**Background**

A rental firm hires out sewer inspection equipment to contractors by the week. It needs a tethered, wheeled pipe inspection crawler with a camera head that can be raised. Hirers drag such machines over rubble, knock them against manhole walls and return them dirty. The firm's own workshop turns them round between hires. It will take 120 a year.

**Goals**

- Inspect round sewers of 400 to 800 mm bore with one machine, its camera in the middle of the bore. Any change between bores is made at the van with one hand tool.
- Set the camera's height from the control desk. It stays level as it rises and holds its height without power.
- View any point of the pipe wall square on, and sweep the full circle within 15 seconds. Bring its own light, and show the tether when reversing.
- Drive at 25 m/min or more in bores from 500 mm up, and pull 200 N.
- Let a dead machine be hauled back by its tether, with up to 1,000 N.
- Let the workshop exchange the whole camera head without opening a sealed housing.
- Cost no more than 12,000 euros to build.

**Constraints**

- It works on the firm's existing reels: 100 m of 10 mm tether, 48 V held at the crawler's end, 7.5 A, one RS-485 pair and one analogue video pair. The emergency stop is in the reel. The crawler draws no more than 290 W.
- Length with the tether plugged in: 900 mm at most, to stand inside a 1,000 mm manhole.
- Mass: 25 kg at most.
- Where it is carried it bears 280 N upward; where its nose is lifted, 150 N.
- Sealed to IP68 at 10 m of water, in sewage with grit, and hosed down after each hire.

---

**Two bores, one chassis**

A large wheel gives speed and clearance, but it doesn't fit the small bore. Two pairs of 200 mm wheels, 357 mm apart over the tyres, need a bore of just over 400 mm merely to pass. A second, narrower crawler would double the hire fleet. So I use six 144 mm wheels for small bores and stack four 200 mm wheels outside the end ones for large bores. The axles are 160 mm apart, so 200 mm wheels fit only at the ends. The middle wheels then hang 28 mm off the floor.

Each large wheel comes off with one M8 centre screw. A shorter screw then clamps the small wheel, and both take a 5 mm hexagon key. The price is mass, because the small wheels always ride along.

The large tyres sit 73.5 mm beyond the start of each axle's hexagon. If the whole 283 N rests on one wheel, that is 20.8 N m on a 12 mm hexagon (180 mm³), or 116 MPa. Axles of stainless 420, which yields at about 345 MPa even unhardened, bear that; in normal running, on four wheels, it is 29 MPa. They also take the hard, ground tracks that the seals need.

**Pull, speed and the way home**

Two 36 mm motors lie side by side in a room 75 mm wide. They are 128 mm long, too long to lie across it, so each side needs a right-angle drive. A worm of four starts on 40 teeth does this and gives 10:1. The motor's 480 rpm becomes 48 rpm, which is 30 m/min on a 200 mm wheel. Its 1.6 N m becomes 16 N m, or 12 N m at 75% efficiency. Two sides give 24 N m / 0.1 m = 240 N.

A single-start worm would hold the crawler on a slope, but it would also lock the wheels when the crawler is dead. At 15.8 degrees this worm can be driven backwards, so the tether can haul the machine home. There is therefore no parking brake.

Five spur gears of module 2 and 40 teeth link each side's axles. Their 80 mm pitch circles fill the axle spacing exactly, and unlike chains they need no tensioning.

**Lifting the camera to the middle**

The tyres ride up the curve of the pipe. In a 500 mm bore the centre lies √(250² − 172²) = 181 mm above the large tyres' base; at 800 mm it lies at 361 mm. On small wheels in a 400 mm bore, the centre is at 205 mm on the same scale.

A telescopic mast would need 180 mm of travel out of a hull 131 mm high, with sliding seals in grit. A parallelogram needs only rotary seals. Its arms are 368 mm long and pivot on the rear deck, so they fold over the hull and add little length. From 0 to 55 degrees the lens moves from 131 to 432 mm. The links lie 19 mm off the arms' line when folded and 37 mm when raised, so the carrier never nears a dead point.

Carrier, lamp and head weigh an estimated 4.3 kg: 4.3 × 9.81 × 0.368 = 15.5 N m. The lift's own 2.4 kg, at half that reach, adds 4.3 N m. The 2.5 N m motor and 30:1 worm give 21 N m at 28% efficiency, too close to 19.8 on estimated weights. So the lift needs its gas springs: they bear 14 N m when the load is low, which leaves the motor 6, outweigh it with 20 when it is high, and relieve the teeth. The worm's 3.6 degrees lock it while friction stays above about 0.06, so it is the brake. A tolerance ring slips at 30 N m, because hirers will knock the raised head.

**Looking all round without twisting wires**

The head turns endlessly about the pipe's axis and the camera tilts 110 degrees each way. Power and video cross a twelve-way slip ring. One crossed roller bearing, 8 mm wide, carries the overhung head; two spaced ball bearings would lengthen the carrier.

Both axes use the same 16 rpm, 0.35 N m motor. Through 20 and 56 teeth the head turns at 34 degrees a second with 0.9 N m. Through 20 and 34 teeth the camera tilts at up to 56 degrees a second with 0.5 N m. A 1.1 kg camera that is 10 mm out of balance asks for 0.11 N m; the rest is for the seals' friction.

**Ten metres of sewage**

Ten metres is 1 bar. Every turning shaft that leaves a housing passes two short-lip seals rated for 3 bar, back to back. Covers close on O-rings of 1.5 mm cord, squeezed by 0.35 mm. Hull and head are filled with dry gas separately, and each has a pressure sensor that reports a leak. The lens glass, 4 mm thick over a 38 mm opening, sees 1.2 × 0.1 × 19² / 4² = 2.7 MPa; toughened glass bears about 50.

**What 120 a year allows**

The cost aim and this volume rule out casting dies for the hull, which would still need its bores and seal faces machined. Body, deck, side plates and head housings are milled from 6061 and anodised. That asks for corners a cutter can reach: the motor room is 117 mm deep, so its corners have radii of 10.5 mm or more.

Arms, brackets and bars are laser-cut stainless 304, which can scrape along a wall with no coating to lose. One side plate and one cheek cover each serve both sides, and one brass idler serves both head axes. Tyres are the exception: 1,200 a year justify rubber moulds. Motors, bearings, throated worm wheels, camera block, slip ring and plugs are bought.

**Power and cables**

The wheel motors take 2 × 2.5 A × 48 V = 240 W, the lift 24 W, and camera, lights and electronics about 24 W. A rear camera watches the tether; the control board chooses which picture uses the single video pair.

The lift cable leaves the deck through a gland. A clip on the right link parts it into two loops. Its tightest bend is estimated at 38 mm radius, against a limit of 35. That is 3.5 diameters, tight for a cable that flexes, so its maker must confirm it and it must be tried over the full travel.

**Building it and swapping the head**

Axles and gears slide into the body before the side plates close. The worms and motors go in as one unit, followed by the boards and the tail. The lift drive is built into the deck, which then closes the hull. Nose, rail, bumper, arms, head and wheels follow.

To exchange the head, the workshop removes four link screws, two arm pins and one plug.

**Check**

- *Bores of 400 to 800 mm, camera centred:* met; the lens must reach 181 to 361 mm and reaches 131 to 432.
- *One tool:* met by the 5 mm key, though the threadlocker on the wheel screws must be renewed.
- *Level, and held without power:* level is met by the equal links; holding is to be tested with worn-in grease, and if it slips the lift motor needs a brake.
- *Any point square on:* missed in two narrow strips of the lower wall, which the bumper's rod hides from a centred camera. Moving the lift a little uncovers them, slightly off square. Would that do for the firm, or should the bumper go, though it guards the head and the nose is lifted by it?
- *Full circle in 15 seconds:* met on rated speed, 360 / 34 = 10.6 seconds.
- *Own light, view of the tether:* met by two lamps and four LEDs, and by a rear camera 47 mm above the tether's socket.
- *25 m/min:* met, 30.
- *200 N pull:* to be tested. The drive gives 240 N before the losses of spur gears and axle seals, and on a flat floor the tyres need a friction coefficient of 0.71. Slimy pipe may give less; then their tread or rubber must change.
- *Hauling with 1,000 N:* the tether pulls low on the tail, so the lower two of its four M4 screws take most of it, 418 N or 48 MPa each, where even the weakest A2 screws yield at 210. The plug's strain relief and the drag of the dead drive are to be tested.
- *Head exchange:* met; the six screws and pins and the plug all lie outside the sealed rooms.
- *Existing reels:* current is met, 290 / 48 = 6.0 A of 7.5; the firm must confirm that their tethers can take the ten-pin plug.
- *290 W:* to be tested. Rated loads take about 288 W with the head still; its two motors add 7 W and a straining wheel more, so the controller must limit the wheels' current to what the rest leaves: 290 − 24 − 24 − 7 = 235 W while lift and head both move, and the rated 240 W while the lift rests.
- *900 mm:* met, 818.
- *25 kg:* missed. The estimate is 28.8 kg, of which wheels and axles are 9.8. So 3.8 kg must go: the steel arms and gears, large tyres and the hull's solid parts have to be recalculated for it, as most of its walls are already 3 mm or less. At 25 kg, a 200 N pull needs a friction coefficient of 0.82.
- *280 N carrying:* met at rest; the rail's rod sees about 120 MPa, against a yield of 240. A jerk can double the load and reach that, so a thicker rod must be worked out. The crawler's own 283 N leaves no allowance for dirt until the weight is saved.
- *150 N at the nose:* met. The brackets are the weak point: 75 N × 233 mm on their 8 × 13 mm section gives 78 MPa, against a yield of about 205. A jerk can double that to 155 MPa; brackets 4 mm thick would then see 310 and bend.
- *IP68 at 10 m:* to be tested by dipping in gritty water with the shafts turning, and then by hosing.
- *12,000 euros:* not costed, and due before release. Milling without casting dies, laser-cut arms and shared pieces serve it.

Two more hazards stay open. With no wheel brake, the tether must hold an unpowered crawler on a slope. On a slack tether it could run into someone at the manhole, so on the drive board a relay for each wheel motor shorts it when power fails, which slows the crawler to a creep. Its speed is still to be worked out, and the firm must then be asked whether that will do or a wheel brake is needed. The short also brakes the wheels when the reel hauls: they turn at a slow pull and skid at a fast one. In a 500 mm bore, skidding takes 283 N × 250 / 181 = 391 N even at a friction coefficient of 1, so 1,000 N still moves the machine. Creep and drag both join the hauling test. And the bumper clears the folded, tilting camera by less than 4 mm, so its brackets fit their screws closely. A knock could bend the bow that far; how far it gives must be calculated, and the gap widened to suit.

**Open points**

Not yet in the model that follows, and all holding up its release:

- the weight saving
- the firm's answer on the two hidden strips
- the costing
- the creep on a slope, the rail's rod and the bumper's gap

design.py (build123d, millimetres) builds the pieces and their assembly, and ends with product, the parts list, where each made piece names the folder of its shop programs. Its other words: bodies: what moves as one, the first standing still; joins: how the copies of a body hold; joints: a tree, each at 0 in the pose drawn; loops: pins that close a linkage; couples: gears, screws, belts and cables; rolls: how it runs on the floor; cables: drawn only; order: each copy with the way it comes from, and how far; show: about six seconds of the product at work; along: threaded on before the wire is fixed; yearly: how many are made in a year; spec: the ratings, loads, sizes and flows of such a product; drives: what moves each axis; tools: tool points with their payload. Part 1 of 5:

FILE: design.py
"""Tethered six-wheel pipe inspection crawler with an electric lift and a pan-and-rotate camera head.
It faces -y; its left side is +x; y = 0 is the middle axle."""
import functools
import math

from build123d import *


SIDES = (1, -1)
UP, DOWN, AFT, FORE = (0, 0, 1), (0, 0, -1), (0, 1, 0), (0, -1, 0)
PITCH = {1.6: 0.35, 2: 0.4, 2.5: 0.45, 3: 0.5, 4: 0.7, 5: 0.8, 6: 1, 8: 1.25}  # ISO metric coarse
CLEAR = {1.6: 1.8, 2: 2.4, 2.5: 2.9, 3: 3.4, 4: 4.5, 5: 5.5, 6: 6.6, 8: 9}
SINK = {2.5: 5, 3: 6, 4: 7.5}  # counterbores for ISO 4762 heads
COUNTERSINK = 8.96  # for ISO 10642 M4
LEAD_IN = 0.5
EDGE_BREAK = 0.3  # milled round the arms and links, and not drawn; smaller pieces are tumbled
SLIP = 0.05  # a spigot is this much under its bore
TIGHT, SNUG = 0.02, 0.01  # a ball bearing's seat is this much under it: N7, and M7 for the thin and the small ones
PROUD, EASY = 0.005, 0.02  # a journal is this much over its bearing where it is pressed (k5), this much under where it slides
END_PLAY = 0.2  # of a shaft between its bearings
PIN_TRAVEL = 0.5  # the second of two pins stands in a slot, with this much room each way along the line of the two
CORD, GROOVE_W, GROOVE_DEEP = 1.5, 2, 1.15  # O-ring cord and its groove
RING_ROOT = 2.5  # a radial O-ring's groove is this much under its bore

# Hull: body, side plates, deck, nose and tail share one section
HULL_X, HULL_Y, KEEL_Z, DECK_Z, TOP_Z = 62, 212, 51, 171, 182
BILGE, TOP_X, SHOULDER_ANGLE = 10, 46, 30
SHOULDER_Z = TOP_Z - (HULL_X - TOP_X) * math.tan(math.radians(SHOULDER_ANGLE))
BODY_X = 51  # the side plates lie on this
ROOM_X, ROOM_Y, ROOM_FLOOR, ROOM_R, LEDGE_Z = 37.5, 206, 54, 10.5, 120  # motor room
GEAR_ROOM_X, GEAR_ROOM_TOP, GEAR_ROOM_R, LOBE_R = 40.5, 157, 43, 8
SEAL_OFF = 2.8  # from a room's wall to the middle of its O-ring
BLOCK_X, BLOCK_Y, RIB_Y, WELL_Y, WELL_WALL = 11, 20, 26, 47, 2.5  # inner bearing blocks, and the worm wheels' grease well
SIDE_SCREWS = [(s * y, z) for s in SIDES for y, z in ((40, 68), (120, 68), (202, 68), (40, 166), (120, 166), (194, 166))]
SIDE_SKIN, SIDE_ROOM_R, SIDE_BOSS_D, SIDE_BOSS_X, SEAL_BOSS_D, SEAL_BOSS_X = 2.5, 38, 46, 67.5, 35, 81
DECK_SCREWS = [(s * TOP_X, y) for s in SIDES for y in (-168, -84, 0, 84, 168)]
DECK_SEAT, DECK_CEILING = 179, 178
END_SCREW_X, NOSE_SCREW_Z, TAIL_SCREW_Z = 55.5, (161.5, 112), (161.5, 82)
NOSE_Y, CHIN, NOSE_EDGE, NOSE_SEAT = -271, 44, 3, 22
SCALLOP_R, SCALLOP_Z, SCALLOP_Y, SCALLOP_BLEND, SCALLOP_EDGE = 46, 131, -219, 28, 2.5
NOSE_STAY_Z = 174.5
NOSE_ROOM_X, NOSE_ROOM_STEPS, NOSE_WALL = 48, ((55, 14), (65, 24)), 3  # a pocket that saves weight; each step's height and depth
NOSE_DRAIN_W, NOSE_DRAIN_DEEP = 30, 12  # a slot in the underside, by which that pocket drains and is rinsed
TAIL_Y, TAIL_WALL, TAIL_ROOM, TAIL_ROOM_Z, TAIL_EDGE, TAIL_SEAT = 229, 6, (88, 104), 111, 2, 12
REAR_CAMERA_M, REAR_CAMERA_FLAT, REAR_CAMERA_THREAD, REAR_CAMERA_PLAY = 20, 8.7, 12, 0.1  # M20 x 1.5 with a flat on top, which sets it upright
WIRE_WAY_D, SOCKET_Z, REAR_CAMERA_Z, TAIL_VALVE = 25, 95, 142, (28, 118)
BOARD_SCREWS = [(s * 32, y) for s in SIDES for y in (-199, -80)]
BOARD_T, DRIVE_BOARD_Z, BOARD_GAP = 1.6, 126, 25

# Wheels
AXLE_Z, AXLE_PITCH = 100, 160
AXLES = (-AXLE_PITCH, 0, AXLE_PITCH)
END_AXLES = (-AXLE_PITCH, AXLE_PITCH)
IDLERS = (-AXLE_PITCH / 2, AXLE_PITCH / 2)
LARGE_D, LARGE_ROOT_D, LARGE_RIM_D, LARGE_SEAT_D, LARGE_DISH_D = 200, 187, 153, 135, 130
LARGE_X, LARGE_WEB_X, LARGE_LUGS, LARGE_LUG_W, LARGE_LUG_END = (138, 177), (145, 148), 30, 10.5, 5
SMALL_D, SMALL_RIM_D, SMALL_SEAT_D, SMALL_DISH_D = 144, 115, 109, 104
SMALL_X, SMALL_WEB, SMALL_GROOVES, SMALL_GROOVE = (70.5, 95), 3, 32, 3.5
RIM_FLANGE = 2
HUB_X, HUB_D, HUB_SPIGOT, HUB_AF, HUB_ARM, HUB_PCD, HUB_SCREWS = 78, 27.4, 26, 22, 7, 76, 3
EXTENSION_NECK, EXTENSION_FLANGE, EXTENSION_SPIGOT, EXTENSION_FLOOR, PEG_D, PEG_PCD, PEGS = 33, 68, 18, 134, 10, 54, 5

# Wheel drive
AXLE_D, AXLE_TIP_D, COLLAR_D, COLLAR_X, HEX_X, HEX_AF, HEX_PLAY = 17, 15, 20, 33, 84, 12, 0.05  # the hexagon leaves each hub an unbroken shoulder of 84 mm2
SLIDE_D, TIP_D = AXLE_D - EASY, AXLE_TIP_D - EASY  # bearings, gears and hubs slide onto the axles by hand
INNER_BEARING_X, OUTER_BEARING_X, AXLE_END_X, AXLE_THREAD = 1.5, 52, 116, 16
AXLE_SEAL, SEAL_WEB_X = (AXLE_D, 28, 5), (70, 72)  # two seals stand back to back on the web
GEAR_M, GEAR_TEETH, GEAR_X, GEAR_HUB_X, GEAR_HUB_D, IDLER_HUB_D = 2, 40, (43, 50), 35, 27, 18
GEAR_SPOKES, GEAR_SPOKE_W, GEAR_RIM_R = 4, 5, 32
KEYS = {"Gear key": (5, 16), "Wheel key": (5, 20), "Motor key": (2, 14)}  # DIN 6885 A: width, length
KEYWAYS = {5: (3, 2.3), 2: (1.2, 1)}  # by width: the depth in the shaft and in the hub
KEY_AT = {"Gear key": 43.4, "Wheel key": 22.5}
IDLER_PIN_X, IDLER_SEAT = 33, 7  # the pin's inner end, and the depth of its seat in the side plate
WORM_M, WORM_STARTS, WORM_PITCH_D, WORM_TEETH, WORM_X, WORM_FACE, WHEEL_HUB_D, WHEEL_SET_X = 1.5, 4, 22, 40, 18.5, 12, 28, 28.5
LIFT_PITCH_D, LIFT_TEETH, LIFT_FACE = 24, 30, 14
GEAR_PLAY, WORM_PLAY, LIFT_PLAY, HEAD_PLAY = 0.16, 0.12, 0.04, 0.025  # each gear's share of its mesh's backlash
WORM_ANGLE = math.degrees(math.asin(WORM_STARTS * WORM_M / WORM_PITCH_D))
LIFT_ANGLE = math.degrees(math.asin(WORM_M / LIFT_PITCH_D))
WORM_Z = AXLE_Z + (WORM_PITCH_D + WORM_TEETH * WORM_M / math.cos(math.radians(WORM_ANGLE))) / 2
WORM_WINDOW, WORM_THREAD, WORM_BLOCK_X, WORM_BLOCK_TOP, WORM_SPINE_Z, WORM_FLANGE_Z = 28, 13, 37.2, 160, 135, 123
WORM_SCREW_Y, WORM_DOWEL_Y, WORM_SLOT_DEEP, PLATE_SCREW_DZ, WORM_BORE_DEEP, RUN_OUT_D, RUN_OUT_AT = 18.5, 11.5, 8, 13.5, 17, 2.5, 1.6
MOTOR_PLATE_T, DRIVE_MOTOR_PCD, PLATE_SPIGOT, END_WALL = 5, 28, 1.5, 3.5
WORM_FRONT, WORM_REAR = -WORM_WINDOW - 8 - END_WALL, WORM_WINDOW + 7 + PLATE_SPIGOT  # beyond bearings 6000 and 6902
LID_SCREWS = [(s * 33, y) for y in (-34, 32) for s in SIDES]
CLIP_X, CLIP_BORE, CLIP_T, RESISTOR_Z = 24, 9, 1, 137

# Lift: a parallelogram of two arms and two links; (y, z) of its pivots
ARM_PIVOT, ARM_L, ARM_ANGLE, ARM_RANGE = (68, 215), 368, 22.5, (0, 55)
LINK_OFFSET = (32, 19)
ARM_X, ARM_END, ARM_SCREWS = (73, 79), 14, ((22, 7.5), (22, -7.5), (42, 0))
ARM_DOWELS, ARM_DOWEL_D = (19, 33.5), 5  # flush dowels set each arm's length and angle
FITTING_X, FITTING_R, FITTING_L, FITTING_EDGE = (66.2, 79.8), 12.5, 49, 1.2
SHAFT_RING_D, SHAFT_RING_T, SHAFT_RING_PLAY = 22, 2, 0.1  # between the lift shaft's shoulder and each arm
LINK_X, LINK_T, LINK_W, LINK_DROP, LINK_EYE_R = 40.7, 6, 27, 4.5, 10
TIE_SCREW_AT = (116, 1.5)  # along and above the right link
LIFT_CLIP_AT, LIFT_CLIP_ANGLE, LIFT_CLIP = (70, 49), 10, (10, 2.3, 13, 12, 1.8)  # its screw on the right link, and the cable's slope; bore, wall, reach, width, legs
EAR_R, EAR_L, EAR_LEAN, EAR_BLEND = 5.5, 50, 25, 3  # the right link's ear, which holds that clip clear of the case and the gas spring
LINK_AXLE_D, LINK_BUSH_D, LINK_AXLE_X, LINK_AXLE_THREAD = 10, 12, 47, 10
SPRING_FOOT, SPRING_TOP, SPRING_X, SPRING_TUBE = (-206, 189), (96, 28), 61.7, (30, 153)  # the top: along and above the arm
LUG_X, LUG_T = (33, TOP_X), 6
PIN_D, BUSH_D, PIN_SUNK = 8, 10, 3
SPACERS = {"Spacer": (PIN_D, 13, 11.5), "Link spacer": (LINK_AXLE_D, 16, 11.5)}  # bore, outside, length
CASE = ((25, -45), (28, 20), (20, 118), (20, 196))  # half width from each y on
CASE_X, CASE_Z, CASE_EDGE, CASE_WALL = 28, 243, 3, 2.5
CASE_ROOM_X, CASE_LOW_X = 16, 17.5  # half width of the room, above and below the rib's foot
CAP_D, CAP_SPIGOT, CAP_X, CAP_PCD = 44, 30, 38, 36
LIFT_D, LIFT_AF, LIFT_BUSH, LIFT_SEAL, LIFT_SEAL_X = 15, 12, (15, 17, 9, 23), (15, 24, 5), 31  # two seals stand back to back there
RISER_Y, RISER_D, RISER_BORE, RISER_FLANGE, RISER_Z, RISER_PCD = -97, 54, 34, 5, 201, 43
RISER_ROOM = (27, 184)  # diameter and ceiling of the room for the lift cable's slack
LIFT_WORM_Z = ARM_PIVOT[1] - (LIFT_PITCH_D + LIFT_TEETH * WORM_M / math.cos(math.radians(LIFT_ANGLE))) / 2
CASE_RIB_Z, CASE_RIB_T = 226, 16  # the links' axle runs through a rib, outside the sealed room
CLUTCH_D, CLUTCH_SEAT, CLUTCH_L, LIFT_BODY_D = 16, 17.5, 16, 20  # a tolerance ring between lift shaft and wheel
LIFT_WINDOW, LIFT_THREAD, LIFT_BLOCK_X, LIFT_TROUGH, LIFT_BORE_DEEP, SHIM_T = 19, 10.5, 17, 14.5, 16, 0.5
LIFT_FRONT, LIFT_REAR = -LIFT_WINDOW - 8 - END_WALL, LIFT_WINDOW + 8 + PLATE_SPIGOT  # beyond bearings 7000 and 7001
LIFT_SCREWS = [(s * 22, y) for s in SIDES for y in (-14, 10)]  # from the lift shaft
LIFT_PLATE_SCREWS = [(s * 12, t * 13) for s in SIDES for t in SIDES]
LIFT_PLATE_T, LIFT_MOTOR_PCD, LIFT_BLOCK_UP, READER_AT = 4, 23, 16.5, (-12, -24)

# Bumper and carrying rail
BUMPER_D, BUMPER_Z, BUMPER_Y, BUMPER_BEND_Y, BUMPER_SCREW_Z, BUMPER_WASHERS = 13, 82, -258, -412.2, (152, 123.5), 5
BRACKET_T, BRACKET_X, BRACKET_HOLE, ROD_HOLE = 8, HULL_X + BUMPER_WASHERS * 1.6, 8.1, 4.1
BUMPER_END_Y, BUMPER_ROD_SCREWS = BUMPER_Y - 11, [BUMPER_Y - 20 - 15 * k for k in range(3)]
RAIL_D, RAIL_Z, RAIL_X, RAIL_BAR_T, RAIL_Y, RAIL_END_Y, RAIL_BEND_Y = 11, 188, 73.5, 4, (-86, 184), 127, 189
RAIL_ROD_SCREWS, RAIL_HEAD_SUNK = [RAIL_END_Y + 8 + 14 * k for k in range(4)], 0.5
RAIL_SCREW_X, RAIL_LUG_Y, RAIL_LUG_W = 42, -60, 16
RAIL_BLOCK_Y, RAIL_BLOCK_T, RAIL_FINGER_Y, RAIL_THREAD = sum(RAIL_ROD_SCREWS) / len(RAIL_ROD_SCREWS), 10, 26, 11.5
RAIL_BLOCK_SCREWS = [RAIL_BLOCK_Y + s * RAIL_FINGER_Y for s in SIDES]

# Carrier and lamp: from the middle of the carrier's front face, on the roll axis
ARM_ON_CARRIER = (-10, 84)
LINK_ON_CARRIER = (ARM_ON_CARRIER[0] + LINK_OFFSET[0], ARM_ON_CARRIER[1] + LINK_OFFSET[1])
CARRIER_R, CARRIER_T, CARRIER_STEP_Z, CARRIER_BOX, CARRIER_EDGE, CARRIER_EDGE_Z, CARRIER_REAR_EDGE = 45, 31, 64, (39.5, 111), 6, 46, 1.5
CARRIER_ROOM_R, CARRIER_ROOM_Z, CARRIER_FLOOR, CARRIER_LEDGE = 30.5, 62, 4, 28.5
LAMP_Y, LAMP_FACE_T, LAMP_SCREW_SUNK, LAMP_EAR, LAMP_OUT_R, LAMP_IN_R = (-21, 11), 8, 2.5, 65, 113.5, 68
LAMP_NICKS = [(s * 7.5, LAMP_OUT_R - 0.5, 90) for s in SIDES]  # in the top edge of its face
LAMP_AT, LAMP_D, LAMP_FLOOR, LAMP_WIRES = (33, 84), 26, -5, (-5, 83)
LAMP_SCREWS = [(0, 71.5, -90), *[(s * x, z, 90 + s * (way - 90)) for s in SIDES for x, z, way in ((18, 108, 80), (59.5, 84, 0), (35, 62.5, -100))]]  # x, z, the way its notch opens
LAMP_BOARD_SCREWS = [(s * 11, 89) for s in SIDES]
COVER_R, COVER_T, COVER_SCREW_R, BOX_WALL, BOX_Y, SOCKET_WALL = 39.5, 5, 36.4, 2.5, 53.5, 6
MOTOR_TUBE_D, MOTOR_TUBE_Y, HEAD_SOCKET_AT, HEAD_SOCKET_M = 26, 98, (-15, 72), 16
COVER_SCREWS = [(s * COVER_SCREW_R * math.cos(math.radians(a)), z + COVER_SCREW_R * math.sin(math.radians(a))) for s in SIDES for z, a in ((0, -60), (0, 0), (CARRIER_ROOM_Z - 12, 0), (CARRIER_ROOM_Z, 55))]
ROLL_SEAL, ROLL_WEB_Y = (28, 35, 4), (4, 5)  # two seals stand back to back on the web
LABYRINTH, LABYRINTH_GAP = (59, 62, 2.5), 0.5  # a rib on the carrier runs in a greased groove of the spindle, and keeps grit from the seals; its diameters and height
ROLL_BEARING_Y, RETAINER_T, RETAINER_PCD, RETAINER_SCREWS, ROLL_GEAR_Y = (10, 18), 2, 50, 6, (22.5, 27.5)
RETAINER_GAP = 0.2  # the outer ring stands this much out of its seat, and 0.08 at its narrowest, so that the retainer clamps it
HEAD_M, PINION_TEETH, ROLL_TEETH, TILT_TEETH, HEAD_FACE = 1, 20, 56, 34, 5
ROLL_IDLER_Z, ROLL_MOTOR_ANGLE, IDLER_BOSS = HEAD_M * (ROLL_TEETH + TILT_TEETH) / 2, 25, (10, 21)  # an idler lifts the motor over the nose
ROLL_MOTOR_AT = tuple(Vector(0, ROLL_IDLER_Z) + Vector(0, HEAD_M * (TILT_TEETH + PINION_TEETH) / 2).rotate(Axis.Z, -ROLL_MOTOR_ANGLE))[:2]
HEAD_BOARD_SCREWS, HEAD_STANDOFF = [(s * 24.5, z) for s in SIDES for z in (35, 54)], 6
RETAINER_BORE, SLIP_RING_HOLE, ROLL_GEAR_RECESS, MAGNET_SEAT, TILT_IDLER_BORE = 37, 13, 25.05, 3.05, 4.02
HEAD_PLATE_T, HEAD_MOTOR_PCD, SLIP_RING_PCD, ROLL_GEAR_PCD, HOME_AT, WIRE_BUSH_D = 2, 12, 18, 19.5, -21, 10

# Fork: from the same point
ROLL_POSE = 4
FORK_R, FORK_Y, FORK_FLAT_Z, FORK_FLAT_ANGLE, FORK_EDGE = 48, (-52, -1), 37, 25, 1.2
CHEEK_X, CHEEK_R, COVER_CROWN, TILT_Y, TILT_RANGE = (42, 50), 31, 62.5, -132, 110
CHEEK_SCREWS = [(TILT_Y - 25, 0), *[(y, s * 25) for s in SIDES for y in (-128, -68, -8)]]
CHEEK_SEAT, CHEEK_ROOM_R, CHEEK_ROOM_Y, CHEEK_ROOM_X = 55.5, 18.6, -28, 57.5
TILT_SEAL, PAD_X, PAD_HALF = (12, 19, 3), 38.6, 12  # a pad inside each cheek makes room for two seals
TILT_SENSOR, TILT_MAGNET, SENSOR_X, SENSOR_WAY = (14, 2.4), (6, 2.5), 60, (-19, 7.5)  # diameters and heights; the floor of its pocket; (y, z) of its lead's hole
MAGNET_HOLDER = (12, 3.5)  # brass keeps the steel gear 3 from the magnet's poles, and leaves the sensor 78 mT
TILT_IDLERS = [TILT_Y + k * HEAD_M * TILT_TEETH for k in (1, 2)]
TILT_MOTOR_Y = TILT_IDLERS[-1] + HEAD_M * (TILT_TEETH + PINION_TEETH) / 2
TILT_GEAR_X, TILT_PLATE_X, TILT_PLATE_SCREW = 51.5, 44, 13.8
FORK_BORE, FORK_FLOOR, SPINDLE_FLANGE, SPINDLE_PCD, SPINDLE_T, SPINDLE_DISH = 72, -47, 88, 80, 5, 52
FORK_BOARD_SCREWS = [(s * 26.5, 13) for s in SIDES]

# Camera: from the tilt axis
BARREL_X, BEZEL_R, BEZEL_Y, BEZEL_EDGE, BEZEL_SEAT = 38, 55, (-38, -17), 5.5, -31
FLANGE_Y, FLANGE_EDGE, BARREL_Y, BARREL_Z, BARREL_RIBS = 4, 0.8, 67, 36, ((9, 36), (20, 35), (31, 33))  # half width and height of each step
BARREL_CORNER, BARREL_FLOOR = 12, 60  # the rear corners are cut off, to pass the bumper
BARREL_SIDE_Z, BARREL_ROOM, RECESS, RECESS_DEEP, RECESS_R = 29, (28.3, 30), (28.3, 44.8), 6, 8.2
BEZEL_SCREWS = [(s * x, t * z, math.degrees(math.atan2(t * dz, s * dx))) for s in SIDES for t in SIDES for x, z, dx, dz in ((34.3, 34, 1, 0), (10.5, 50.8, 0, 1))] + [(s * 34.3, 0, 90 - s * 90) for s in SIDES]
LENS_D, LED_AT, LED_D, GLASS_Y = 40, (19, 37.7), 10.5, -34.5
LEDS = [(s * LED_AT[0], t * LED_AT[1]) for s in SIDES for t in SIDES]
WINDOWS = {"Lens": 44, "Lamp": 28, "LED": 12}  # the glasses' diameters
GLASS_T, GLASS_EDGE, GLASS_SLIP, GLASS_LEAD_IN = 4, 0.3, 0.1, 0.3
GLASS_PLAY, REFLECTOR_PLAY = 0.2, 0.5  # no glass is clamped: each floats in its O-ring, this far from the window ring or from its reflector
LED_BOARD_SCREW_X, BRACKET_SCREWS = 5.5, [(s * 25, z) for s in SIDES for z in (-12, 12)]
CAMERA_BASE, CAMERA_SCREWS, SHEET_T = -26, [(s * 12, y) for s in SIDES for y in (-4, 30)], 1.5
TRUNNION_D, TRUNNION_X, TRUNNION_SET_X = 12, 23.5, 26.5
STOP_R, STOP_D, STOP_X, STOP_ANGLE = 15.5, 35, (50.3, 52.3), 120  # the tilt's stop pin and the sector that meets it
VALVE_Z, VALVE_L, VALVE_DEEP, RIB_ROOT = -44.5, 46, 17, 3

Z_MIN = (Align.CENTER, Align.CENTER, Align.MIN)
Z_MAX = (Align.CENTER, Align.CENTER, Align.MAX)


# ---------------------------------------------------------------- sketches and features that many pieces share
def flat(z):
    return Plane.XY.offset(z)


def side(x):
    """Sketch in (y, z); its normal is +x."""
    return Plane.YZ.offset(x)


def front(y):
    """Sketch in (x, z); its normal is -y."""
    return Plane.XZ.offset(-y)


def facing(at, way, up=None):
    return Plane(origin=at, x_dir=up, z_dir=way).location


def polar(r, angle):
    return r * math.cos(math.radians(angle)), r * math.sin(math.radians(angle))


def bolt_circle(d, count, start=0):
    return [polar(d / 2, start + 360 * k / count) for k in range(count)]


def mirrored(*half):
    """The corners of a right half, followed by those of the left."""
    return [*half, *[(-c[0], *c[1:]) for c in reversed(half) if c[0]]]


def rounded(*corners):
    """A face through corners (x, y), or (x, y, radius) where it is rounded."""
    points, turns = [Vector(*c[:2]) for c in corners], []
    for k, (p, c) in enumerate(zip(points, corners)):
        a, b = (points[k - 1] - p).normalized(), (points[(k + 1) % len(points)] - p).normalized()
        half, r = math.radians(a.get_angle(b)) / 2, c[2] if len(c) > 2 else 0
        turns.append((p + a * r / math.tan(half), p + (a + b).normalized() * r * (1 / math.sin(half) - 1), p + b * r / math.tan(half)) if r else (p,))
    edges = []
    for here, after in zip(turns, turns[1:] + turns[:1]):
        edges += [Edge.make_three_point_arc(*here)] if len(here) == 3 else []
        edges += [Edge.make_line(here[-1], after[0])] if (here[-1] - after[0]).length > 1e-6 else []
    face = Face(Wire(edges))
    return face if face.normal_at().Z > 0 else -face


def panel(x0, x1, y0, y1, r=0):
    return rounded((x0, y0, r), (x1, y0, r), (x1, y1, r), (x0, y1, r))


def upright_slot(r, low, high):
    return panel(-r, r, low - r, high + r, r)


def pin_slot(d):
    """Along x, for the second of two pins."""
    r = (d + EASY) / 2
    return panel(-r - PIN_TRAVEL, r + PIN_TRAVEL, -r, r, r)


def grown(face, by):
    return Face(face.outer_wire().offset_2d(by))


def prism(plane, face, amount, mode=Mode.ADD):
    extrude(plane * face, amount=amount, dir=plane.z_dir, mode=mode)


def pocket(plane, face, amount):
    prism(plane, face, amount, Mode.SUBTRACT)


def cord_groove(plane, path, way):
    """The groove for an O-ring whose middle runs round path; way: 1 along the plane's normal, -1 against it."""
    pocket(plane, Face(grown(path, GROOVE_W / 2).outer_wire(), [grown(path, -GROOVE_W / 2).outer_wire()]), way * GROOVE_DEEP)


def turned(*corners, mode=Mode.ADD):
    """A body round z through corners (diameter, z) or (diameter, z, radius)."""
    revolve(Plane.XZ * rounded(*[(c[0] / 2, *c[1:]) for c in corners]), Axis.Z, mode=mode)


def holes(mouths, way, *steps, lead_in=0):
    """Holes along way from each mouth; each step is (diameter, depth from the mouth)."""
    with Locations(*[facing(at, way) for at in mouths]):
        for d, depth in steps:
            Cylinder(d / 2, depth, align=Z_MIN, mode=Mode.SUBTRACT)
        if lead_in:
            Cone(steps[0][0] / 2 + lead_in, steps[0][0] / 2, lead_in, align=Z_MIN, mode=Mode.SUBTRACT)


def tapped(mouths, way, size, depth):
    """Blind threads, drilled two pitches deeper."""
    holes(mouths, way, (size, depth), (size - PITCH[size], depth + 2 * PITCH[size]))


def notches(plane, screws, width, amount):
    """Seats for rim screws (x, y, angle), open to the edge."""
    for x, y, way in screws:
        pocket(plane, Pos(x, y) * Rot(0, 0, way) * rounded((-width / 2, -width / 2, width / 2), (12, -width / 2), (12, width / 2), (-width / 2, width / 2, width / 2)), amount)


def hexagon(across):
    return rounded(*[polar(across / math.sqrt(3), 60 * k) for k in range(6)])


def hex_end(across, start, end):
    """Six flats that drive a hub."""
    pocket(flat(start), Face(panel(-12, 12, -12, 12).outer_wire(), [hexagon(across - HEX_PLAY).outer_wire()]), end - start)


def shaft_keyway(d, key, z):
    width, length = KEYS[key]
    pocket(side(d / 2 - KEYWAYS[width][0]), upright_slot(width / 2, z - (length - width) / 2, z + (length - width) / 2), width)


def hub_keyway(d, key, start, end):
    width = KEYS[key][0]
    pocket(flat(start), panel(0, d / 2 + KEYWAYS[width][1], -width / 2, width / 2), end - start)


def ring_groove(d, z, slip=SLIP):
    """Corners of the groove for a radial O-ring in a bore d, from z on."""
    return [(d - slip, z), (d - RING_ROOT, z), (d - RING_ROOT, z + GROOVE_W), (d - slip, z + GROOVE_W)]


def window_seats(name, mouths, way, deep):
    """The glass lies deep from each mouth, on a ledge. Its O-ring goes first, into a shut groove round the middle of its edge, and is squeezed by 0.35."""
    d = WINDOWS[name]
    holes(mouths, way, (d + GLASS_SLIP, deep), lead_in=GLASS_LEAD_IN)
    holes([Vector(at) + Vector(way) * (deep - (GLASS_T + GROOVE_W) / 2) for at in mouths], way, (d + 2 * GROOVE_DEEP, GROOVE_W))


def gear_tip(module, teeth, helix=0):
    return module * (teeth / math.cos(math.radians(helix)) + 2)


def gear_teeth(module, teeth, start, end, play, helix=0, addendum=1):
    """Involute teeth of 20 degrees, one of them on +x in the middle of the face."""
    lean = math.cos(math.radians(helix))
    r, pressure = module * teeth / lean / 2, math.atan(math.tan(math.radians(20)) / lean)
    base, tip, root = r * math.cos(pressure), r + addendum * module, r - 1.25 * module
    low = max(base, root + 0.3 * module)
    involute = lambda a: math.tan(a) - a
    half = lambda radius: math.degrees((math.pi * module / lean / 2 - play) / (2 * r) + involute(pressure) - involute(math.acos(min(base / radius, 1))))
    foot, step, edges = half(low) + math.degrees(0.15 * module / root), 360 / teeth, []
    for k in range(teeth):
        at = lambda radius, angle: polar(radius, k * step + angle)
        flank = lambda s: [at(radius, s * half(radius)) for radius in (low, (low + tip) / 2, tip)]
        edges += [Edge.make_line(at(root, -foot), flank(-1)[0]), Edge.make_three_point_arc(*flank(-1)), Edge.make_three_point_arc(flank(-1)[2], at(tip, 0), flank(1)[2]),
                  Edge.make_three_point_arc(*flank(1)[::-1]), Edge.make_line(flank(1)[0], at(root, foot)), Edge.make_line(at(root, foot), at(root, step - foot))]
    twist = math.degrees((end - start) * math.tan(math.radians(helix)) / r)
    face = Pos(0, 0, start) * Rot(0, 0, -twist / 2) * Face(Wire(edges))
    if helix:
        add(Solid.extrude_linear_with_rotation(face, (0, 0, start), (0, 0, end - start), twist))
    else:
        extrude(face, amount=end - start, dir=UP)


def worm_groove(angle, play):
    """Axial pitch, the groove's width at its root, and its flank's angle."""
    pitch, slope = math.pi * WORM_M / math.cos(math.radians(angle)), math.tan(math.radians(20)) / math.cos(math.radians(angle))
    return pitch, pitch / 2 + play - 2.5 * WORM_M * slope, math.degrees(math.atan(slope))


def worm_thread(pitch_d, starts, angle, play, half_length):
    """Right-handed grooves; one passes through +x at z = 0."""
    pitch, floor, flank = worm_groove(angle, play)
    lead, root, out = starts * pitch, pitch_d / 2 - 1.25 * WORM_M, pitch_d / 2 + WORM_M + 0.2
    mouth = floor / 2 + (out - root) * math.tan(math.radians(flank))
    section = Plane.XZ * rounded((root, -floor / 2), (out, -mouth), (out, mouth), (root, floor / 2))
    turn = Solid.sweep(section, Wire([Edge.make_helix(lead, lead, pitch_d / 2)]), is_frenet=True)
    reach = math.ceil((half_length + mouth) / pitch)
    for k in range(-reach - starts + 1, reach):
        add(Pos(0, 0, k * pitch) * turn, mode=Mode.SUBTRACT)


# ---------------------------------------------------------------- hull
def hull_section():
    return rounded(*mirrored((HULL_X - BILGE, KEEL_Z), (HULL_X, KEEL_Z + BILGE), (HULL_X, SHOULDER_Z), (TOP_X, TOP_Z)))


def motor_room():
    return panel(-ROOM_X, ROOM_X, -ROOM_Y, ROOM_Y, ROOM_R)


def gear_room(r=GEAR_ROOM_R):
    """Round the five gears of a side, r from their axes, with a lobe for a screw under each mesh."""
    low, run, blend = AXLE_Z - r, r * math.tan(math.radians(22.5)), r - 3
    lobes = [c for y in (AXLE_PITCH / 4, 3 * AXLE_PITCH / 4) for c in ((y - AXLE_PITCH / 4 + run, low, blend), (y, low + AXLE_PITCH / 4 - run, LOBE_R), (y + AXLE_PITCH / 4 - run, low, blend))]
    end = AXLE_PITCH + r
    return rounded(*mirrored(*lobes, (AXLE_PITCH + run, low, blend), (end, AXLE_Z - run, blend), (end, GEAR_ROOM_TOP, 12)))


def tail_room():
    return Pos(0, TAIL_ROOM_Z) * panel(-TAIL_ROOM[0] / 2, TAIL_ROOM[0] / 2, -TAIL_ROOM[1] / 2, TAIL_ROOM[1] / 2, 10)


@functools.cache
def make_body():
    """One billet: the motor room, open above, with a grease well for the worm wheels, and a gear room in each side. Its inside is"""
    rib = lambda y: [(ROOM_X, y - 15, ROOM_R), (28, y - 5.5, 6), (28, y + 5.5, 6), (ROOM_X, y + 15, ROOM_R)]
    wall = WELL_Y + WELL_WALL
    with BuildPart() as body:
        prism(flat(KEEL_Z), panel(-BODY_X, BODY_X, -HULL_Y, HULL_Y), DECK_Z - KEEL_Z)
        pocket(flat(LEDGE_Z), motor_room(), DECK_Z - LEDGE_Z)
        for room in (rounded(*mirrored((ROOM_X, -ROOM_Y, 30), *rib(IDLERS[0]), (ROOM_X, -wall, ROOM_R))), panel(-ROOM_X, ROOM_X, -WELL_Y, WELL_Y, ROOM_R),
                     rounded(*mirrored((ROOM_X, wall, ROOM_R), *rib(IDLERS[1]), (ROOM_X, ROOM_Y, ROOM_R)))):
            pocket(flat(ROOM_FLOOR), room, LEDGE_Z - ROOM_FLOOR)
        for y in END_AXLES:  # blocks for the inner bearings
            prism(flat(ROOM_FLOOR), panel(-BLOCK_X, BLOCK_X, y - BLOCK_Y, y + BLOCK_Y, 2), LEDGE_Z - ROOM_FLOOR)
        prism(flat(ROOM_FLOOR), panel(-BLOCK_X, BLOCK_X, -RIB_Y, RIB_Y, 2), LEDGE_Z - ROOM_FLOOR)
        cord_groove(flat(DECK_Z), grown(motor_room(), SEAL_OFF), -1)
        holes([(0, HULL_Y, z) for z in (SOCKET_Z, REAR_CAMERA_Z)], FORE, (WIRE_WAY_D, HULL_Y - ROOM_Y))
        for s in SIDES:
            pocket(side(s * BODY_X), gear_room(), -s * (BODY_X - GEAR_ROOM_X))
            cord_groove(side(s * BODY_X), grown(gear_room(), SEAL_OFF), -s)
            holes([(s * GEAR_ROOM_X, y, AXLE_Z) for y in AXLES], (-s, 0, 0), (34, GEAR_ROOM_X - BLOCK_X), (32 - TIGHT, GEAR_ROOM_X - INNER_BEARING_X), (27, GEAR_ROOM_X))  # bearing 6002
            holes([(s * GEAR_ROOM_X, y, AXLE_Z) for y in IDLERS], (-s, 0, 0), (PIN_D, GEAR_ROOM_X - IDLER_PIN_X + 1), lead_in=LEAD_IN)
            tapped([(s * BODY_X, y, z) for y, z in SIDE_SCREWS], (-s, 0, 0), 4, 8)
        tapped([(x, y, DECK_Z) for x, y in DECK_SCREWS], DOWN, 4, 9.5)
        tapped([(0, s * WORM_SCREW_Y, LEDGE_Z) for s in SIDES], DOWN, 5, 11.5)
        holes([(0, s * WORM_DOWEL_Y, LEDGE_Z) for s in SIDES], DOWN, (4, 5))
        tapped([(x, y, LEDGE_Z) for x, y in BOARD_SCREWS], DOWN, 3, 7)
    return body.part


IDLER_SLOT = Pos(IDLERS[1], AXLE_Z) * pin_slot(PIN_D)  # it lies level, so that its flanks take the idler's load, which is upright


@functools.cache
def make_side_plate():
    """The left one; turned round, it is the right one. Each boss holds a bearing, and two seals with grease between them"""
    axes, deep = [(y, AXLE_Z) for y in AXLES], HULL_X - BODY_X - SIDE_SKIN
    bearing_end, seal_d = OUTER_BEARING_X + 12 - BODY_X, AXLE_SEAL[1]
    with BuildPart() as plate:
        prism(front(HULL_Y), rounded((BODY_X, KEEL_Z), (HULL_X - BILGE, KEEL_Z), (HULL_X, KEEL_Z + BILGE), (HULL_X, DECK_Z), (BODY_X, DECK_Z)), 2 * HULL_Y)
        pocket(side(BODY_X), gear_room(SIDE_ROOM_R), deep)
        for d, end, places in ((SIDE_BOSS_D, SIDE_BOSS_X, axes), (SEAL_BOSS_D, SEAL_BOSS_X, axes), (IDLER_HUB_D, BODY_X + deep, [(y, AXLE_Z) for y in IDLERS])):
            with BuildSketch(side(BODY_X)):
                with Locations(*places):
                    Circle(d / 2)
            extrude(amount=end - BODY_X)
        holes([(BODY_X, *at) for at in axes], (1, 0, 0), (40 - TIGHT, bearing_end), (34, bearing_end + 0.5), (seal_d, SEAL_WEB_X[0] - BODY_X), (21, SEAL_WEB_X[1] - BODY_X), lead_in=LEAD_IN)  # bearing 6203
        holes([(SEAL_BOSS_X, *at) for at in axes], (-1, 0, 0), (seal_d, SEAL_BOSS_X - SEAL_WEB_X[1]), lead_in=LEAD_IN)
        holes([(BODY_X, IDLERS[0], AXLE_Z)], (1, 0, 0), (PIN_D, IDLER_SEAT), lead_in=LEAD_IN)
        pocket(side(BODY_X), IDLER_SLOT, IDLER_SEAT)
        extrude(side(BODY_X) * grown(IDLER_SLOT, LEAD_IN), amount=LEAD_IN, dir=(1, 0, 0), taper=45, mode=Mode.SUBTRACT)
        holes([(HULL_X, y, z) for y, z in SIDE_SCREWS], (-1, 0, 0), (SINK[4], 5.5), (CLEAR[4], HULL_X - BODY_X))
        for s in SIDES:
            tapped([(END_SCREW_X, s * HULL_Y, z) for z in sorted({*NOSE_SCREW_Z, *TAIL_SCREW_Z})], (0, -s, 0), 4, 9.5)
    return plate.part


@functools.cache
def make_deck():
    """The lid of the motor room, with the raised case of the lift drive and the eyes for the gas springs."""
    (nose_x, nose_y), (mid_x, mid_y), (rear_x, rear_y), (_, end_y) = CASE
    link_y, link_z = ARM_PIVOT[0] + LINK_OFFSET[0], ARM_PIVOT[1] + LINK_OFFSET[1]
    foot_y, foot_z = SPRING_FOOT
    case_room = lambda x, end: rounded(*mirrored((nose_x - 4, nose_y + 7, 8.5), (nose_x - 4, mid_y - 6, 8.5), (x, mid_y + 4, 8.5), (x, end, 8.5)))
    with BuildPart() as deck:
        prism(flat(TOP_Z), rounded(*mirrored((9, nose_y + 3, 9), (16, nose_y, 4), (nose_x, nose_y, 4), (nose_x, mid_y - 3, 9), (mid_x, mid_y + 3, 4),
                                             (mid_x, rear_y - 4, 4), (rear_x, rear_y + 4, 9), (rear_x, end_y, 8))), CASE_Z - TOP_Z)
        chamfer(deck.faces().sort_by(Axis.Z)[-1].edges(), CASE_EDGE)
        prism(front(HULL_Y), rounded(*mirrored((HULL_X, DECK_Z), (HULL_X, SHOULDER_Z), (TOP_X, TOP_Z))), 2 * HULL_Y)
        for s in SIDES:
            prism(side(s * LUG_X[0]), rounded((-HULL_Y, TOP_Z), (foot_y + 8, TOP_Z), (foot_y + 8, foot_z + 7, 6), (-HULL_Y, foot_z + 7, 5)), s * (LUG_X[1] - LUG_X[0]))
        for start, end in ((-192, RISER_Y - 29), (RISER_Y + 29, ROOM_Y)):
            pocket(flat(DECK_Z), panel(-ROOM_X, ROOM_X, start, end, ROOM_R), DECK_CEILING - DECK_Z)
        pocket(flat(DECK_CEILING), case_room(CASE_LOW_X, end_y - CASE_WALL), CASE_RIB_Z - DECK_CEILING)
        for room in (case_room(CASE_ROOM_X, link_y - CASE_RIB_T / 2), panel(-CASE_ROOM_X, CASE_ROOM_X, link_y + CASE_RIB_T / 2, end_y - 4, 8.5)):
            pocket(flat(CASE_RIB_Z), room, CASE_Z - CASE_WALL - CASE_RIB_Z)
        tapped([(s * RAIL_SCREW_X, y, TOP_Z) for s in SIDES for y in (RAIL_LUG_Y, *RAIL_BLOCK_SCREWS)], DOWN, 5, 7.5)
        holes([(x, y, TOP_Z) for x, y in DECK_SCREWS], DOWN, (SINK[4], TOP_Z - DECK_SEAT), (CLEAR[4], TOP_Z - DECK_Z))
        holes([(0, RISER_Y, TOP_Z)], DOWN, (RISER_BORE, TOP_Z - DECK_Z), lead_in=LEAD_IN)
        tapped([(x, RISER_Y + y, TOP_Z) for x, y in bolt_circle(RISER_PCD, 4, 45)], DOWN, 3, 6.5)
        tapped([(x, ARM_PIVOT[0] + y, DECK_CEILING) for x, y in LIFT_SCREWS], UP, 4, 11.5)
        tapped([(0, -HULL_Y, NOSE_STAY_Z)], AFT, 3, 7)
        for s in SIDES:
            holes([(s * CASE_X, *ARM_PIVOT)], (-s, 0, 0), (CAP_SPIGOT, CASE_X - CASE_ROOM_X), lead_in=LEAD_IN)
            tapped([(s * CASE_X, ARM_PIVOT[0] + y, ARM_PIVOT[1] + z) for y, z in bolt_circle(CAP_PCD, 4, 45)], (-s, 0, 0), 3, 6.5)
            holes([(s * CASE_X, link_y, link_z)], (-s, 0, 0), (LINK_AXLE_D, CASE_X), lead_in=LEAD_IN)
            holes([(s * LUG_X[1], foot_y, foot_z)], (-s, 0, 0), (6, LUG_X[1] - LUG_X[0]))
    return deck.part


@functools.cache
def make_nose():
    """Its scallop takes the carrier when the lift is folded."""
    half = [(SCALLOP_R + SCALLOP_EDGE + 1, NOSE_Y - 1), (SCALLOP_R, NOSE_Y + SCALLOP_EDGE), (SCALLOP_R, SCALLOP_Y, SCALLOP_BLEND)]
    with BuildPart() as nose:
        prism(front(-HULL_Y), hull_section(), -HULL_Y - NOSE_Y)
        chamfer(nose.faces().sort_by(Axis.Y)[0].edges(), NOSE_EDGE)
        pocket(side(-HULL_X), rounded((NOSE_Y, KEEL_Z + CHIN), (NOSE_Y, KEEL_Z), (NOSE_Y + CHIN, KEEL_Z)), 2 * HULL_X)
        pocket(flat(SCALLOP_Z), rounded(*mirrored(*half)), TOP_Z - SCALLOP_Z)
        revolve(flat(SCALLOP_Z) * rounded((0, NOSE_Y - 1), *half, (0, SCALLOP_Y)), Axis((0, 0, SCALLOP_Z), AFT), 180, mode=Mode.SUBTRACT)
        for low, deep in NOSE_ROOM_STEPS:
            with BuildSketch(front(-HULL_Y)) as room:
                add(panel(-NOSE_ROOM_X, NOSE_ROOM_X, low, SCALLOP_Z))
                with Locations((0, SCALLOP_Z)):
                    Circle(SCALLOP_R + NOSE_WALL, mode=Mode.SUBTRACT)
                fillet(room.vertices(), 8.2)
            extrude(amount=deep, mode=Mode.SUBTRACT)
        pocket(front(-HULL_Y), panel(-NOSE_DRAIN_W / 2, NOSE_DRAIN_W / 2, KEEL_Z, NOSE_ROOM_STEPS[0][0]), NOSE_DRAIN_DEEP)
        holes([(s * END_SCREW_X, NOSE_Y, z) for s in SIDES for z in NOSE_SCREW_Z], AFT, (SINK[4], -HULL_Y - NOSE_Y - NOSE_SEAT), (CLEAR[4], -HULL_Y - NOSE_Y))
        holes([(0, SCALLOP_Y, NOSE_STAY_Z)], AFT, (SINK[3], 3), (CLEAR[3], -HULL_Y - SCALLOP_Y))
        for s in SIDES:
            holes([(s * HULL_X, BUMPER_Y, z) for z in BUMPER_SCREW_Z], (-s, 0, 0), (8, 20))
    return nose.part


@functools.cache
def make_tail():
    """Rear cover with the tether's socket, the rear camera and the fill valve"""
    key_z = REAR_CAMERA_Z + REAR_CAMERA_FLAT + REAR_CAMERA_PLAY
    with BuildPart() as tail:
        prism(front(TAIL_Y), hull_section(), TAIL_Y - HULL_Y)
        chamfer(tail.faces().sort_by(Axis.Y)[-1].edges(), TAIL_EDGE)
        pocket(front(HULL_Y), tail_room(), HULL_Y - TAIL_Y + TAIL_WALL)
        cord_groove(front(HULL_Y), grown(tail_room(), SEAL_OFF), -1)
        holes([(s * END_SCREW_X, TAIL_Y, z) for s in SIDES for z in TAIL_SCREW_Z], FORE, (SINK[4], TAIL_Y - HULL_Y - TAIL_SEAT), (CLEAR[4], TAIL_Y - HULL_Y))
        holes([(0, TAIL_Y, SOCKET_Z)], FORE, (20, TAIL_WALL))  # M20 x 1.5
        with BuildSketch(front(TAIL_Y)) as keyed:  # a plain D-hole for the camera, which a nut holds from inside
            with Locations((0, REAR_CAMERA_Z)):
                Circle(REAR_CAMERA_M / 2 + REAR_CAMERA_PLAY)
            add(panel(-HULL_X, HULL_X, key_z, TOP_Z), mode=Mode.SUBTRACT)
            fillet(keyed.vertices().group_by(Axis.Y)[-1], 2.1)
        extrude(amount=TAIL_WALL, mode=Mode.SUBTRACT)
        holes([(TAIL_VALVE[0], TAIL_Y, TAIL_VALVE[1])], FORE, (5, TAIL_WALL))
    return tail.part


RISER_OUT = [(RISER_BORE - 2, DECK_Z + 2), (RISER_BORE - SLIP, DECK_Z + 3), *ring_groove(RISER_BORE, DECK_Z + 5), (RISER_BORE - SLIP, TOP_Z), (RISER_D, TOP_Z),
             (RISER_D, TOP_Z + RISER_FLANGE - 1), (RISER_D - 2, TOP_Z + RISER_FLANGE), (27, TOP_Z + RISER_FLANGE), (27, RISER_Z - 0.5), (26, RISER_Z)]


@functools.cache
def make_riser():
    """Carries the deck gland, M20 x 1.5. It comes off with the lift cable, and leaves a hole through which a finger reaches that cable's plug."""
    with BuildPart() as riser:
        turned((0, DECK_Z + 2), *RISER_OUT, (0, RISER_Z))
        holes([(0, 0, RISER_Z)], DOWN, (20, 10), (18.5, RISER_Z - DECK_Z))
        holes([(0, 0, DECK_Z + 2)], UP, (RISER_ROOM[0], RISER_ROOM[1] - DECK_Z - 2))
        holes([(x, y, TOP_Z) for x, y in bolt_circle(RISER_PCD, 4, 45)], UP, (CLEAR[3], RISER_FLANGE))
    return riser.part


# ---------------------------------------------------------------- wheel drive; z of a turned piece is its distance from the middle plane
def axle_profile(end):
    shoulder = INNER_BEARING_X + 9
    return [(AXLE_TIP_D - 1, INNER_BEARING_X + 0.2), (TIP_D, INNER_BEARING_X + 0.7), (TIP_D, shoulder), (AXLE_D - 0.4, shoulder), (SLIDE_D, shoulder + 0.5), (SLIDE_D, COLLAR_X), (COLLAR_D, COLLAR_X),
            (COLLAR_D, GEAR_HUB_X), (SLIDE_D, GEAR_HUB_X), (SLIDE_D, HEX_X - 1), (AXLE_D - 0.7, HEX_X), (AXLE_D - 0.7, end - 1.5), (HEX_AF - 0.8, end)]


END_AXLE_OUT, DRIVE_AXLE_OUT = axle_profile(AXLE_END_X), axle_profile(SMALL_X[1] - 0.5)


def wheel_axle(profile, *keys):
    with BuildPart() as shaft:
        turned((0, profile[0][1]), *profile, (0, profile[-1][1]))
        hex_end(HEX_AF, HEX_X, profile[-1][1])
        for key in keys:
            shaft_keyway(AXLE_D, key, KEY_AT[key])
        tapped([(0, 0, profile[-1][1])], DOWN, 8, AXLE_THREAD)
    return shaft.part


@functools.cache
def make_end_axle():
    return wheel_axle(END_AXLE_OUT, "Gear key")


@functools.cache
def make_drive_axle():
    return wheel_axle(DRIVE_AXLE_OUT, "Gear key", "Wheel key")


def blank(tip, face, start, end):
    """A gear's outline: start and end are the corners before and after its rim."""
    return [*start, (tip, face[0]), (tip, face[1]), *end]


AXLE_GEAR_OUT = blank(gear_tip(GEAR_M, GEAR_TEETH), GEAR_X, [(GEAR_HUB_D, GEAR_HUB_X), (GEAR_HUB_D, GEAR_X[0])], [(24, GEAR_X[1]), (24, OUTER_BEARING_X - END_PLAY)])
IDLER_OUT = blank(gear_tip(GEAR_M, GEAR_TEETH), GEAR_X, [(IDLER_HUB_D, GEAR_ROOM_X + 0.2), (IDLER_HUB_D, GEAR_X[0])], [(IDLER_HUB_D, GEAR_X[1]), (IDLER_HUB_D, BODY_X - 0.2)])
WORM_FACES, LIFT_FACES = (WORM_X - WORM_FACE / 2, WORM_X + WORM_FACE / 2), (-LIFT_FACE / 2, LIFT_FACE / 2)
WORM_WHEEL_OUT = blank(gear_tip(WORM_M, WORM_TEETH, WORM_ANGLE), WORM_FACES, [], [(WHEEL_HUB_D, WORM_FACES[1]), (WHEEL_HUB_D, COLLAR_X)])
LIFT_WHEEL_OUT = blank(gear_tip(WORM_M, LIFT_TEETH, LIFT_ANGLE), LIFT_FACES, [], [(23, LIFT_FACES[1]), (23, CASE_ROOM_X - END_PLAY)])


def hub_of(outline, bore):
    """The turned hub of a gear, under its teeth, and its bore."""
    tip = max(d for d, z in outline)
    turned((0, outline[0][1]), *[(d if d < tip else 0.72 * tip, z) for d, z in outline], (0, outline[-1][1]))
    holes([(0, 0, outline[0][1])], UP, (bore, outline[-1][1] - outline[0][1]), lead_in=0.3)


def gear_windows(hub_d):
    """Between the spokes; one spoke stands behind the keyway."""
    with BuildSketch(flat(GEAR_X[0])) as windows:
        Circle(GEAR_RIM_R)
        Circle(hub_d / 2 + 0.5, mode=Mode.SUBTRACT)
        with PolarLocations(GEAR_RIM_R / 2, GEAR_SPOKES):
            Rectangle(GEAR_RIM_R + 2, GEAR_SPOKE_W, mode=Mode.SUBTRACT)
        fillet(windows.vertices(), 4.2)
    extrude(windows.sketch, amount=GEAR_X[1] - GEAR_X[0], mode=Mode.SUBTRACT)


@functools.cache
def make_axle_gear():
    with BuildPart() as gear:
        gear_teeth(GEAR_M, GEAR_TEETH, *GEAR_X, GEAR_PLAY)
        hub_of(AXLE_GEAR_OUT, AXLE_D)
        hub_keyway(AXLE_D, "Gear key", GEAR_HUB_X, OUTER_BEARING_X)
        gear_windows(GEAR_HUB_D)
    return gear.part


@functools.cache
def make_idler():
    with BuildPart() as gear:
        gear_teeth(GEAR_M, GEAR_TEETH, *GEAR_X, GEAR_PLAY)
        hub_of(IDLER_OUT, BUSH_D)
        gear_windows(IDLER_HUB_D)
    return gear.part

def throated_rim(teeth, faces, play, angle, worm_d, centres):
    """A worm wheel's teeth wrap round the worm, and touch it along a line. Their enveloping flanks are drawn helical"""
    gear_teeth(WORM_M, teeth, *faces, play, angle, addendum=1.4)
    with Locations((0, 0, sum(faces) / 2)):
        Torus(centres, worm_d / 2 - WORM_M, mode=Mode.SUBTRACT)


@functools.cache
def make_worm_wheel():  # bought, with its bore, keyway and set screw's thread finished to order
    with BuildPart() as wheel:
        throated_rim(WORM_TEETH, WORM_FACES, WORM_PLAY, WORM_ANGLE, WORM_PITCH_D, WORM_Z - AXLE_Z)
        hub_of(WORM_WHEEL_OUT, AXLE_D)
        hub_keyway(AXLE_D, "Wheel key", WORM_FACES[0], COLLAR_X)
        holes([(WHEEL_HUB_D / 2, 0, WHEEL_SET_X)], (-1, 0, 0), (5, WHEEL_HUB_D / 2 - AXLE_D / 2))
    return wheel.part


def worm_profile(pitch_d, thread, window, neck, journal, width):
    """The free end runs in a bearing 10 x 26 x 8; the motor's shaft goes into the other."""
    tip = pitch_d + 2 * WORM_M
    return [(9, -window - 7.8), (10 + PROUD, -window - 7.3), (10 + PROUD, -window), (14, -window), (14, -thread), (tip - 3, -thread), (tip, 1.5 - thread), (tip, thread - 1.5), (tip - 3, thread),
            (neck, thread), (neck, window), (journal + PROUD, window), (journal + PROUD, window + width - 0.7), (journal - 1, window + width - 0.2)]


WORM_OUT = worm_profile(WORM_PITCH_D, WORM_THREAD, WORM_WINDOW, 18, 15, 7)
LIFT_WORM_OUT = worm_profile(LIFT_PITCH_D, LIFT_THREAD, LIFT_WINDOW, 16, 12, 8)


def motor_socket(end, d, deep):
    """A worm's keyed bore, in which the motor's shaft slides free of thrust. The keyway runs out into a cross hole."""
    holes([(0, 0, end)], DOWN, (d, deep), lead_in=0.3)
    hub_keyway(d, "Motor key", end - deep + RUN_OUT_AT, end)
    holes([(0, 0, end - deep + RUN_OUT_AT)], (1, 0, 0), (RUN_OUT_D, 10))


@functools.cache
def make_worm():  # four starts: a dead crawler can be towed
    with BuildPart() as worm:
        turned((0, WORM_OUT[0][1]), *WORM_OUT, (0, WORM_OUT[-1][1]))
        worm_thread(WORM_PITCH_D, WORM_STARTS, WORM_ANGLE, WORM_PLAY, WORM_THREAD)
        motor_socket(WORM_OUT[-1][1], DRIVE_MOTOR[3], WORM_BORE_DEEP)
    return worm.part


def bearing_seats(mouths, rear, window, spare):
    """In line from the motor's side, H7: the worm slides in with both its bearings, and the far one stops at a shoulder."""
    shoulder = rear + window + 8 + spare
    holes(mouths, FORE, (28, rear - window + 4.5), (26, shoulder), (20, shoulder + 1), lead_in=LEAD_IN)


def plate_spigots(mouths, boss):
    """They centre each motor on its worm's bearing, and bear on that bearing's outer ring."""
    ends = [(x, y - PLATE_SPIGOT, z) for x, y, z in mouths]
    with Locations(*[facing(at, AFT) for at in ends]):
        Cylinder((28 - SLIP) / 2, PLATE_SPIGOT, align=Z_MIN)
    holes(ends, AFT, (23.5, PLATE_SPIGOT), (boss, 10))


@functools.cache
def make_worm_block():
    """Holds both worms over the middle axles. Its flange shuts the grease well and its lid the windows; both are packed with polyglycol worm grease"""
    x, wall = WORM_BLOCK_X, WELL_Y + WELL_WALL
    with BuildPart() as block:
        prism(flat(LEDGE_Z), panel(-x, x, -wall, wall), WORM_FLANGE_Z - LEDGE_Z)
        prism(flat(LEDGE_Z), panel(-x, x, WORM_FRONT, WORM_REAR), WORM_BLOCK_TOP - LEDGE_Z)
        pocket(flat(WORM_SPINE_Z), panel(-34, 34, -WORM_WINDOW, WORM_WINDOW, 4.2), WORM_BLOCK_TOP - WORM_SPINE_Z)
        for s in SIDES:
            pocket(flat(LEDGE_Z), panel(s * 5, s * 34, -WORM_WINDOW, WORM_WINDOW, 4.2), WORM_SPINE_Z - LEDGE_Z)
        bearing_seats([(s * WORM_X, WORM_REAR, WORM_Z) for s in SIDES], WORM_REAR, WORM_WINDOW, END_PLAY / 2)
        holes([(0, WORM_REAR, WORM_Z + PLATE_SCREW_DZ)], FORE, (4, WORM_REAR - WORM_WINDOW))
        tapped([(0, WORM_REAR, WORM_Z - PLATE_SCREW_DZ)], FORE, 4, 8.5)
        holes([(0, s * WORM_SCREW_Y, LEDGE_Z) for s in SIDES], UP, (CLEAR[5], WORM_SPINE_Z - LEDGE_Z))
        holes([(0, -WORM_DOWEL_Y, LEDGE_Z)], UP, (4, WORM_SPINE_Z - LEDGE_Z))
        pocket(flat(LEDGE_Z), Pos(0, WORM_DOWEL_Y) * Rot(0, 0, 90) * pin_slot(4), WORM_SLOT_DEEP)
        tapped([(*at, WORM_BLOCK_TOP) for at in LID_SCREWS], DOWN, 3, 7.5)
        tapped([(0, WORM_FRONT, RESISTOR_Z)], AFT, 3, 7)
    return block.part


@functools.cache
def make_worm_lid():  # keeps the grease in and the leads out
    with BuildPart() as lid:
        prism(Plane.XY, panel(-WORM_BLOCK_X, WORM_BLOCK_X, WORM_FRONT, WORM_REAR - 0.3, 2), SHEET_T)
        holes([(*at, 0) for at in LID_SCREWS], UP, (CLEAR[3], SHEET_T))
    return lid.part


@functools.cache
def make_motor_plate():
    """Carries both drive motors and shuts the worms' bearings in"""
    with BuildPart() as plate:
        prism(front(WORM_REAR), panel(-WORM_BLOCK_X, WORM_BLOCK_X, WORM_FLANGE_Z + 0.3, WORM_Z + 18.5, 2), -MOTOR_PLATE_T)
        plate_spigots([(s * WORM_X, WORM_REAR, WORM_Z) for s in SIDES], DRIVE_MOTOR[2])
        holes([(s * WORM_X + x, WORM_REAR - PLATE_SPIGOT, WORM_Z + z) for s in SIDES for x, z in motor_screws(DRIVE_MOTOR)], AFT, (SINK[3], PLATE_SPIGOT + 3.1), (CLEAR[3], PLATE_SPIGOT + MOTOR_PLATE_T))
        holes([(0, WORM_REAR, WORM_Z + s * PLATE_SCREW_DZ) for s in SIDES], AFT, (CLEAR[4], MOTOR_PLATE_T))
    return plate.part


# ---------------------------------------------------------------- wheels
def hub(end):
    """Three arms carry the small wheel. Its nose runs inside the seals' boss, as a labyrinth, and lies on the axle's round; beyond that the hexagon drives it"""
    seat, reach = SMALL_X[1] - SMALL_WEB, HUB_PCD / 2 + 5.5
    arm = lambda a: [(*polar(math.hypot(reach, 5.5), a + s * math.degrees(math.atan2(5.5, reach))), 5) for s in (-1, 1)] + [(*polar(15, a + 60), 8)]
    with BuildPart() as part:
        prism(flat(seat - HUB_ARM), rounded(*[c for k in range(HUB_SCREWS) for c in arm(360 * k / HUB_SCREWS)]), HUB_ARM)
        turned((0, HUB_X), (HUB_D, HUB_X), (HUB_D, seat), (HUB_SPIGOT - SLIP, seat), (HUB_SPIGOT - SLIP, SMALL_X[1]), (0, SMALL_X[1]))
        if end > SMALL_X[1]:
            prism(flat(SMALL_X[1]), hexagon(HUB_AF - HEX_PLAY), end - SMALL_X[1])
        holes([(0, 0, HUB_X)], UP, (AXLE_D + EASY, HEX_X - HUB_X), lead_in=LEAD_IN)
        pocket(flat(HEX_X), hexagon(HEX_AF), end - HEX_X)
        holes([(x, y, seat) for x, y in bolt_circle(HUB_PCD, HUB_SCREWS)], DOWN, (5, HUB_ARM))
    return part.part


END_HUB_X = AXLE_END_X + 0.5


@functools.cache
def make_wheel_hub():
    return hub(SMALL_X[1])


@functools.cache
def make_end_hub():
    """Its outer hexagon takes the extension, and ends beyond the axle: with the large wheel off, a screw and washer like the middle wheel's clamp it"""
    return hub(END_HUB_X)


def rim_outline(rim_d, seat_d, start, end):
    return [(rim_d - 1, start), (rim_d, start + 0.5), (rim_d, start + RIM_FLANGE), (seat_d, start + RIM_FLANGE), (seat_d, end - RIM_FLANGE), (rim_d, end - RIM_FLANGE), (rim_d, end - 0.5), (rim_d - 1, end)]


SMALL_RIM_OUT = rim_outline(SMALL_RIM_D, SMALL_SEAT_D, *SMALL_X)
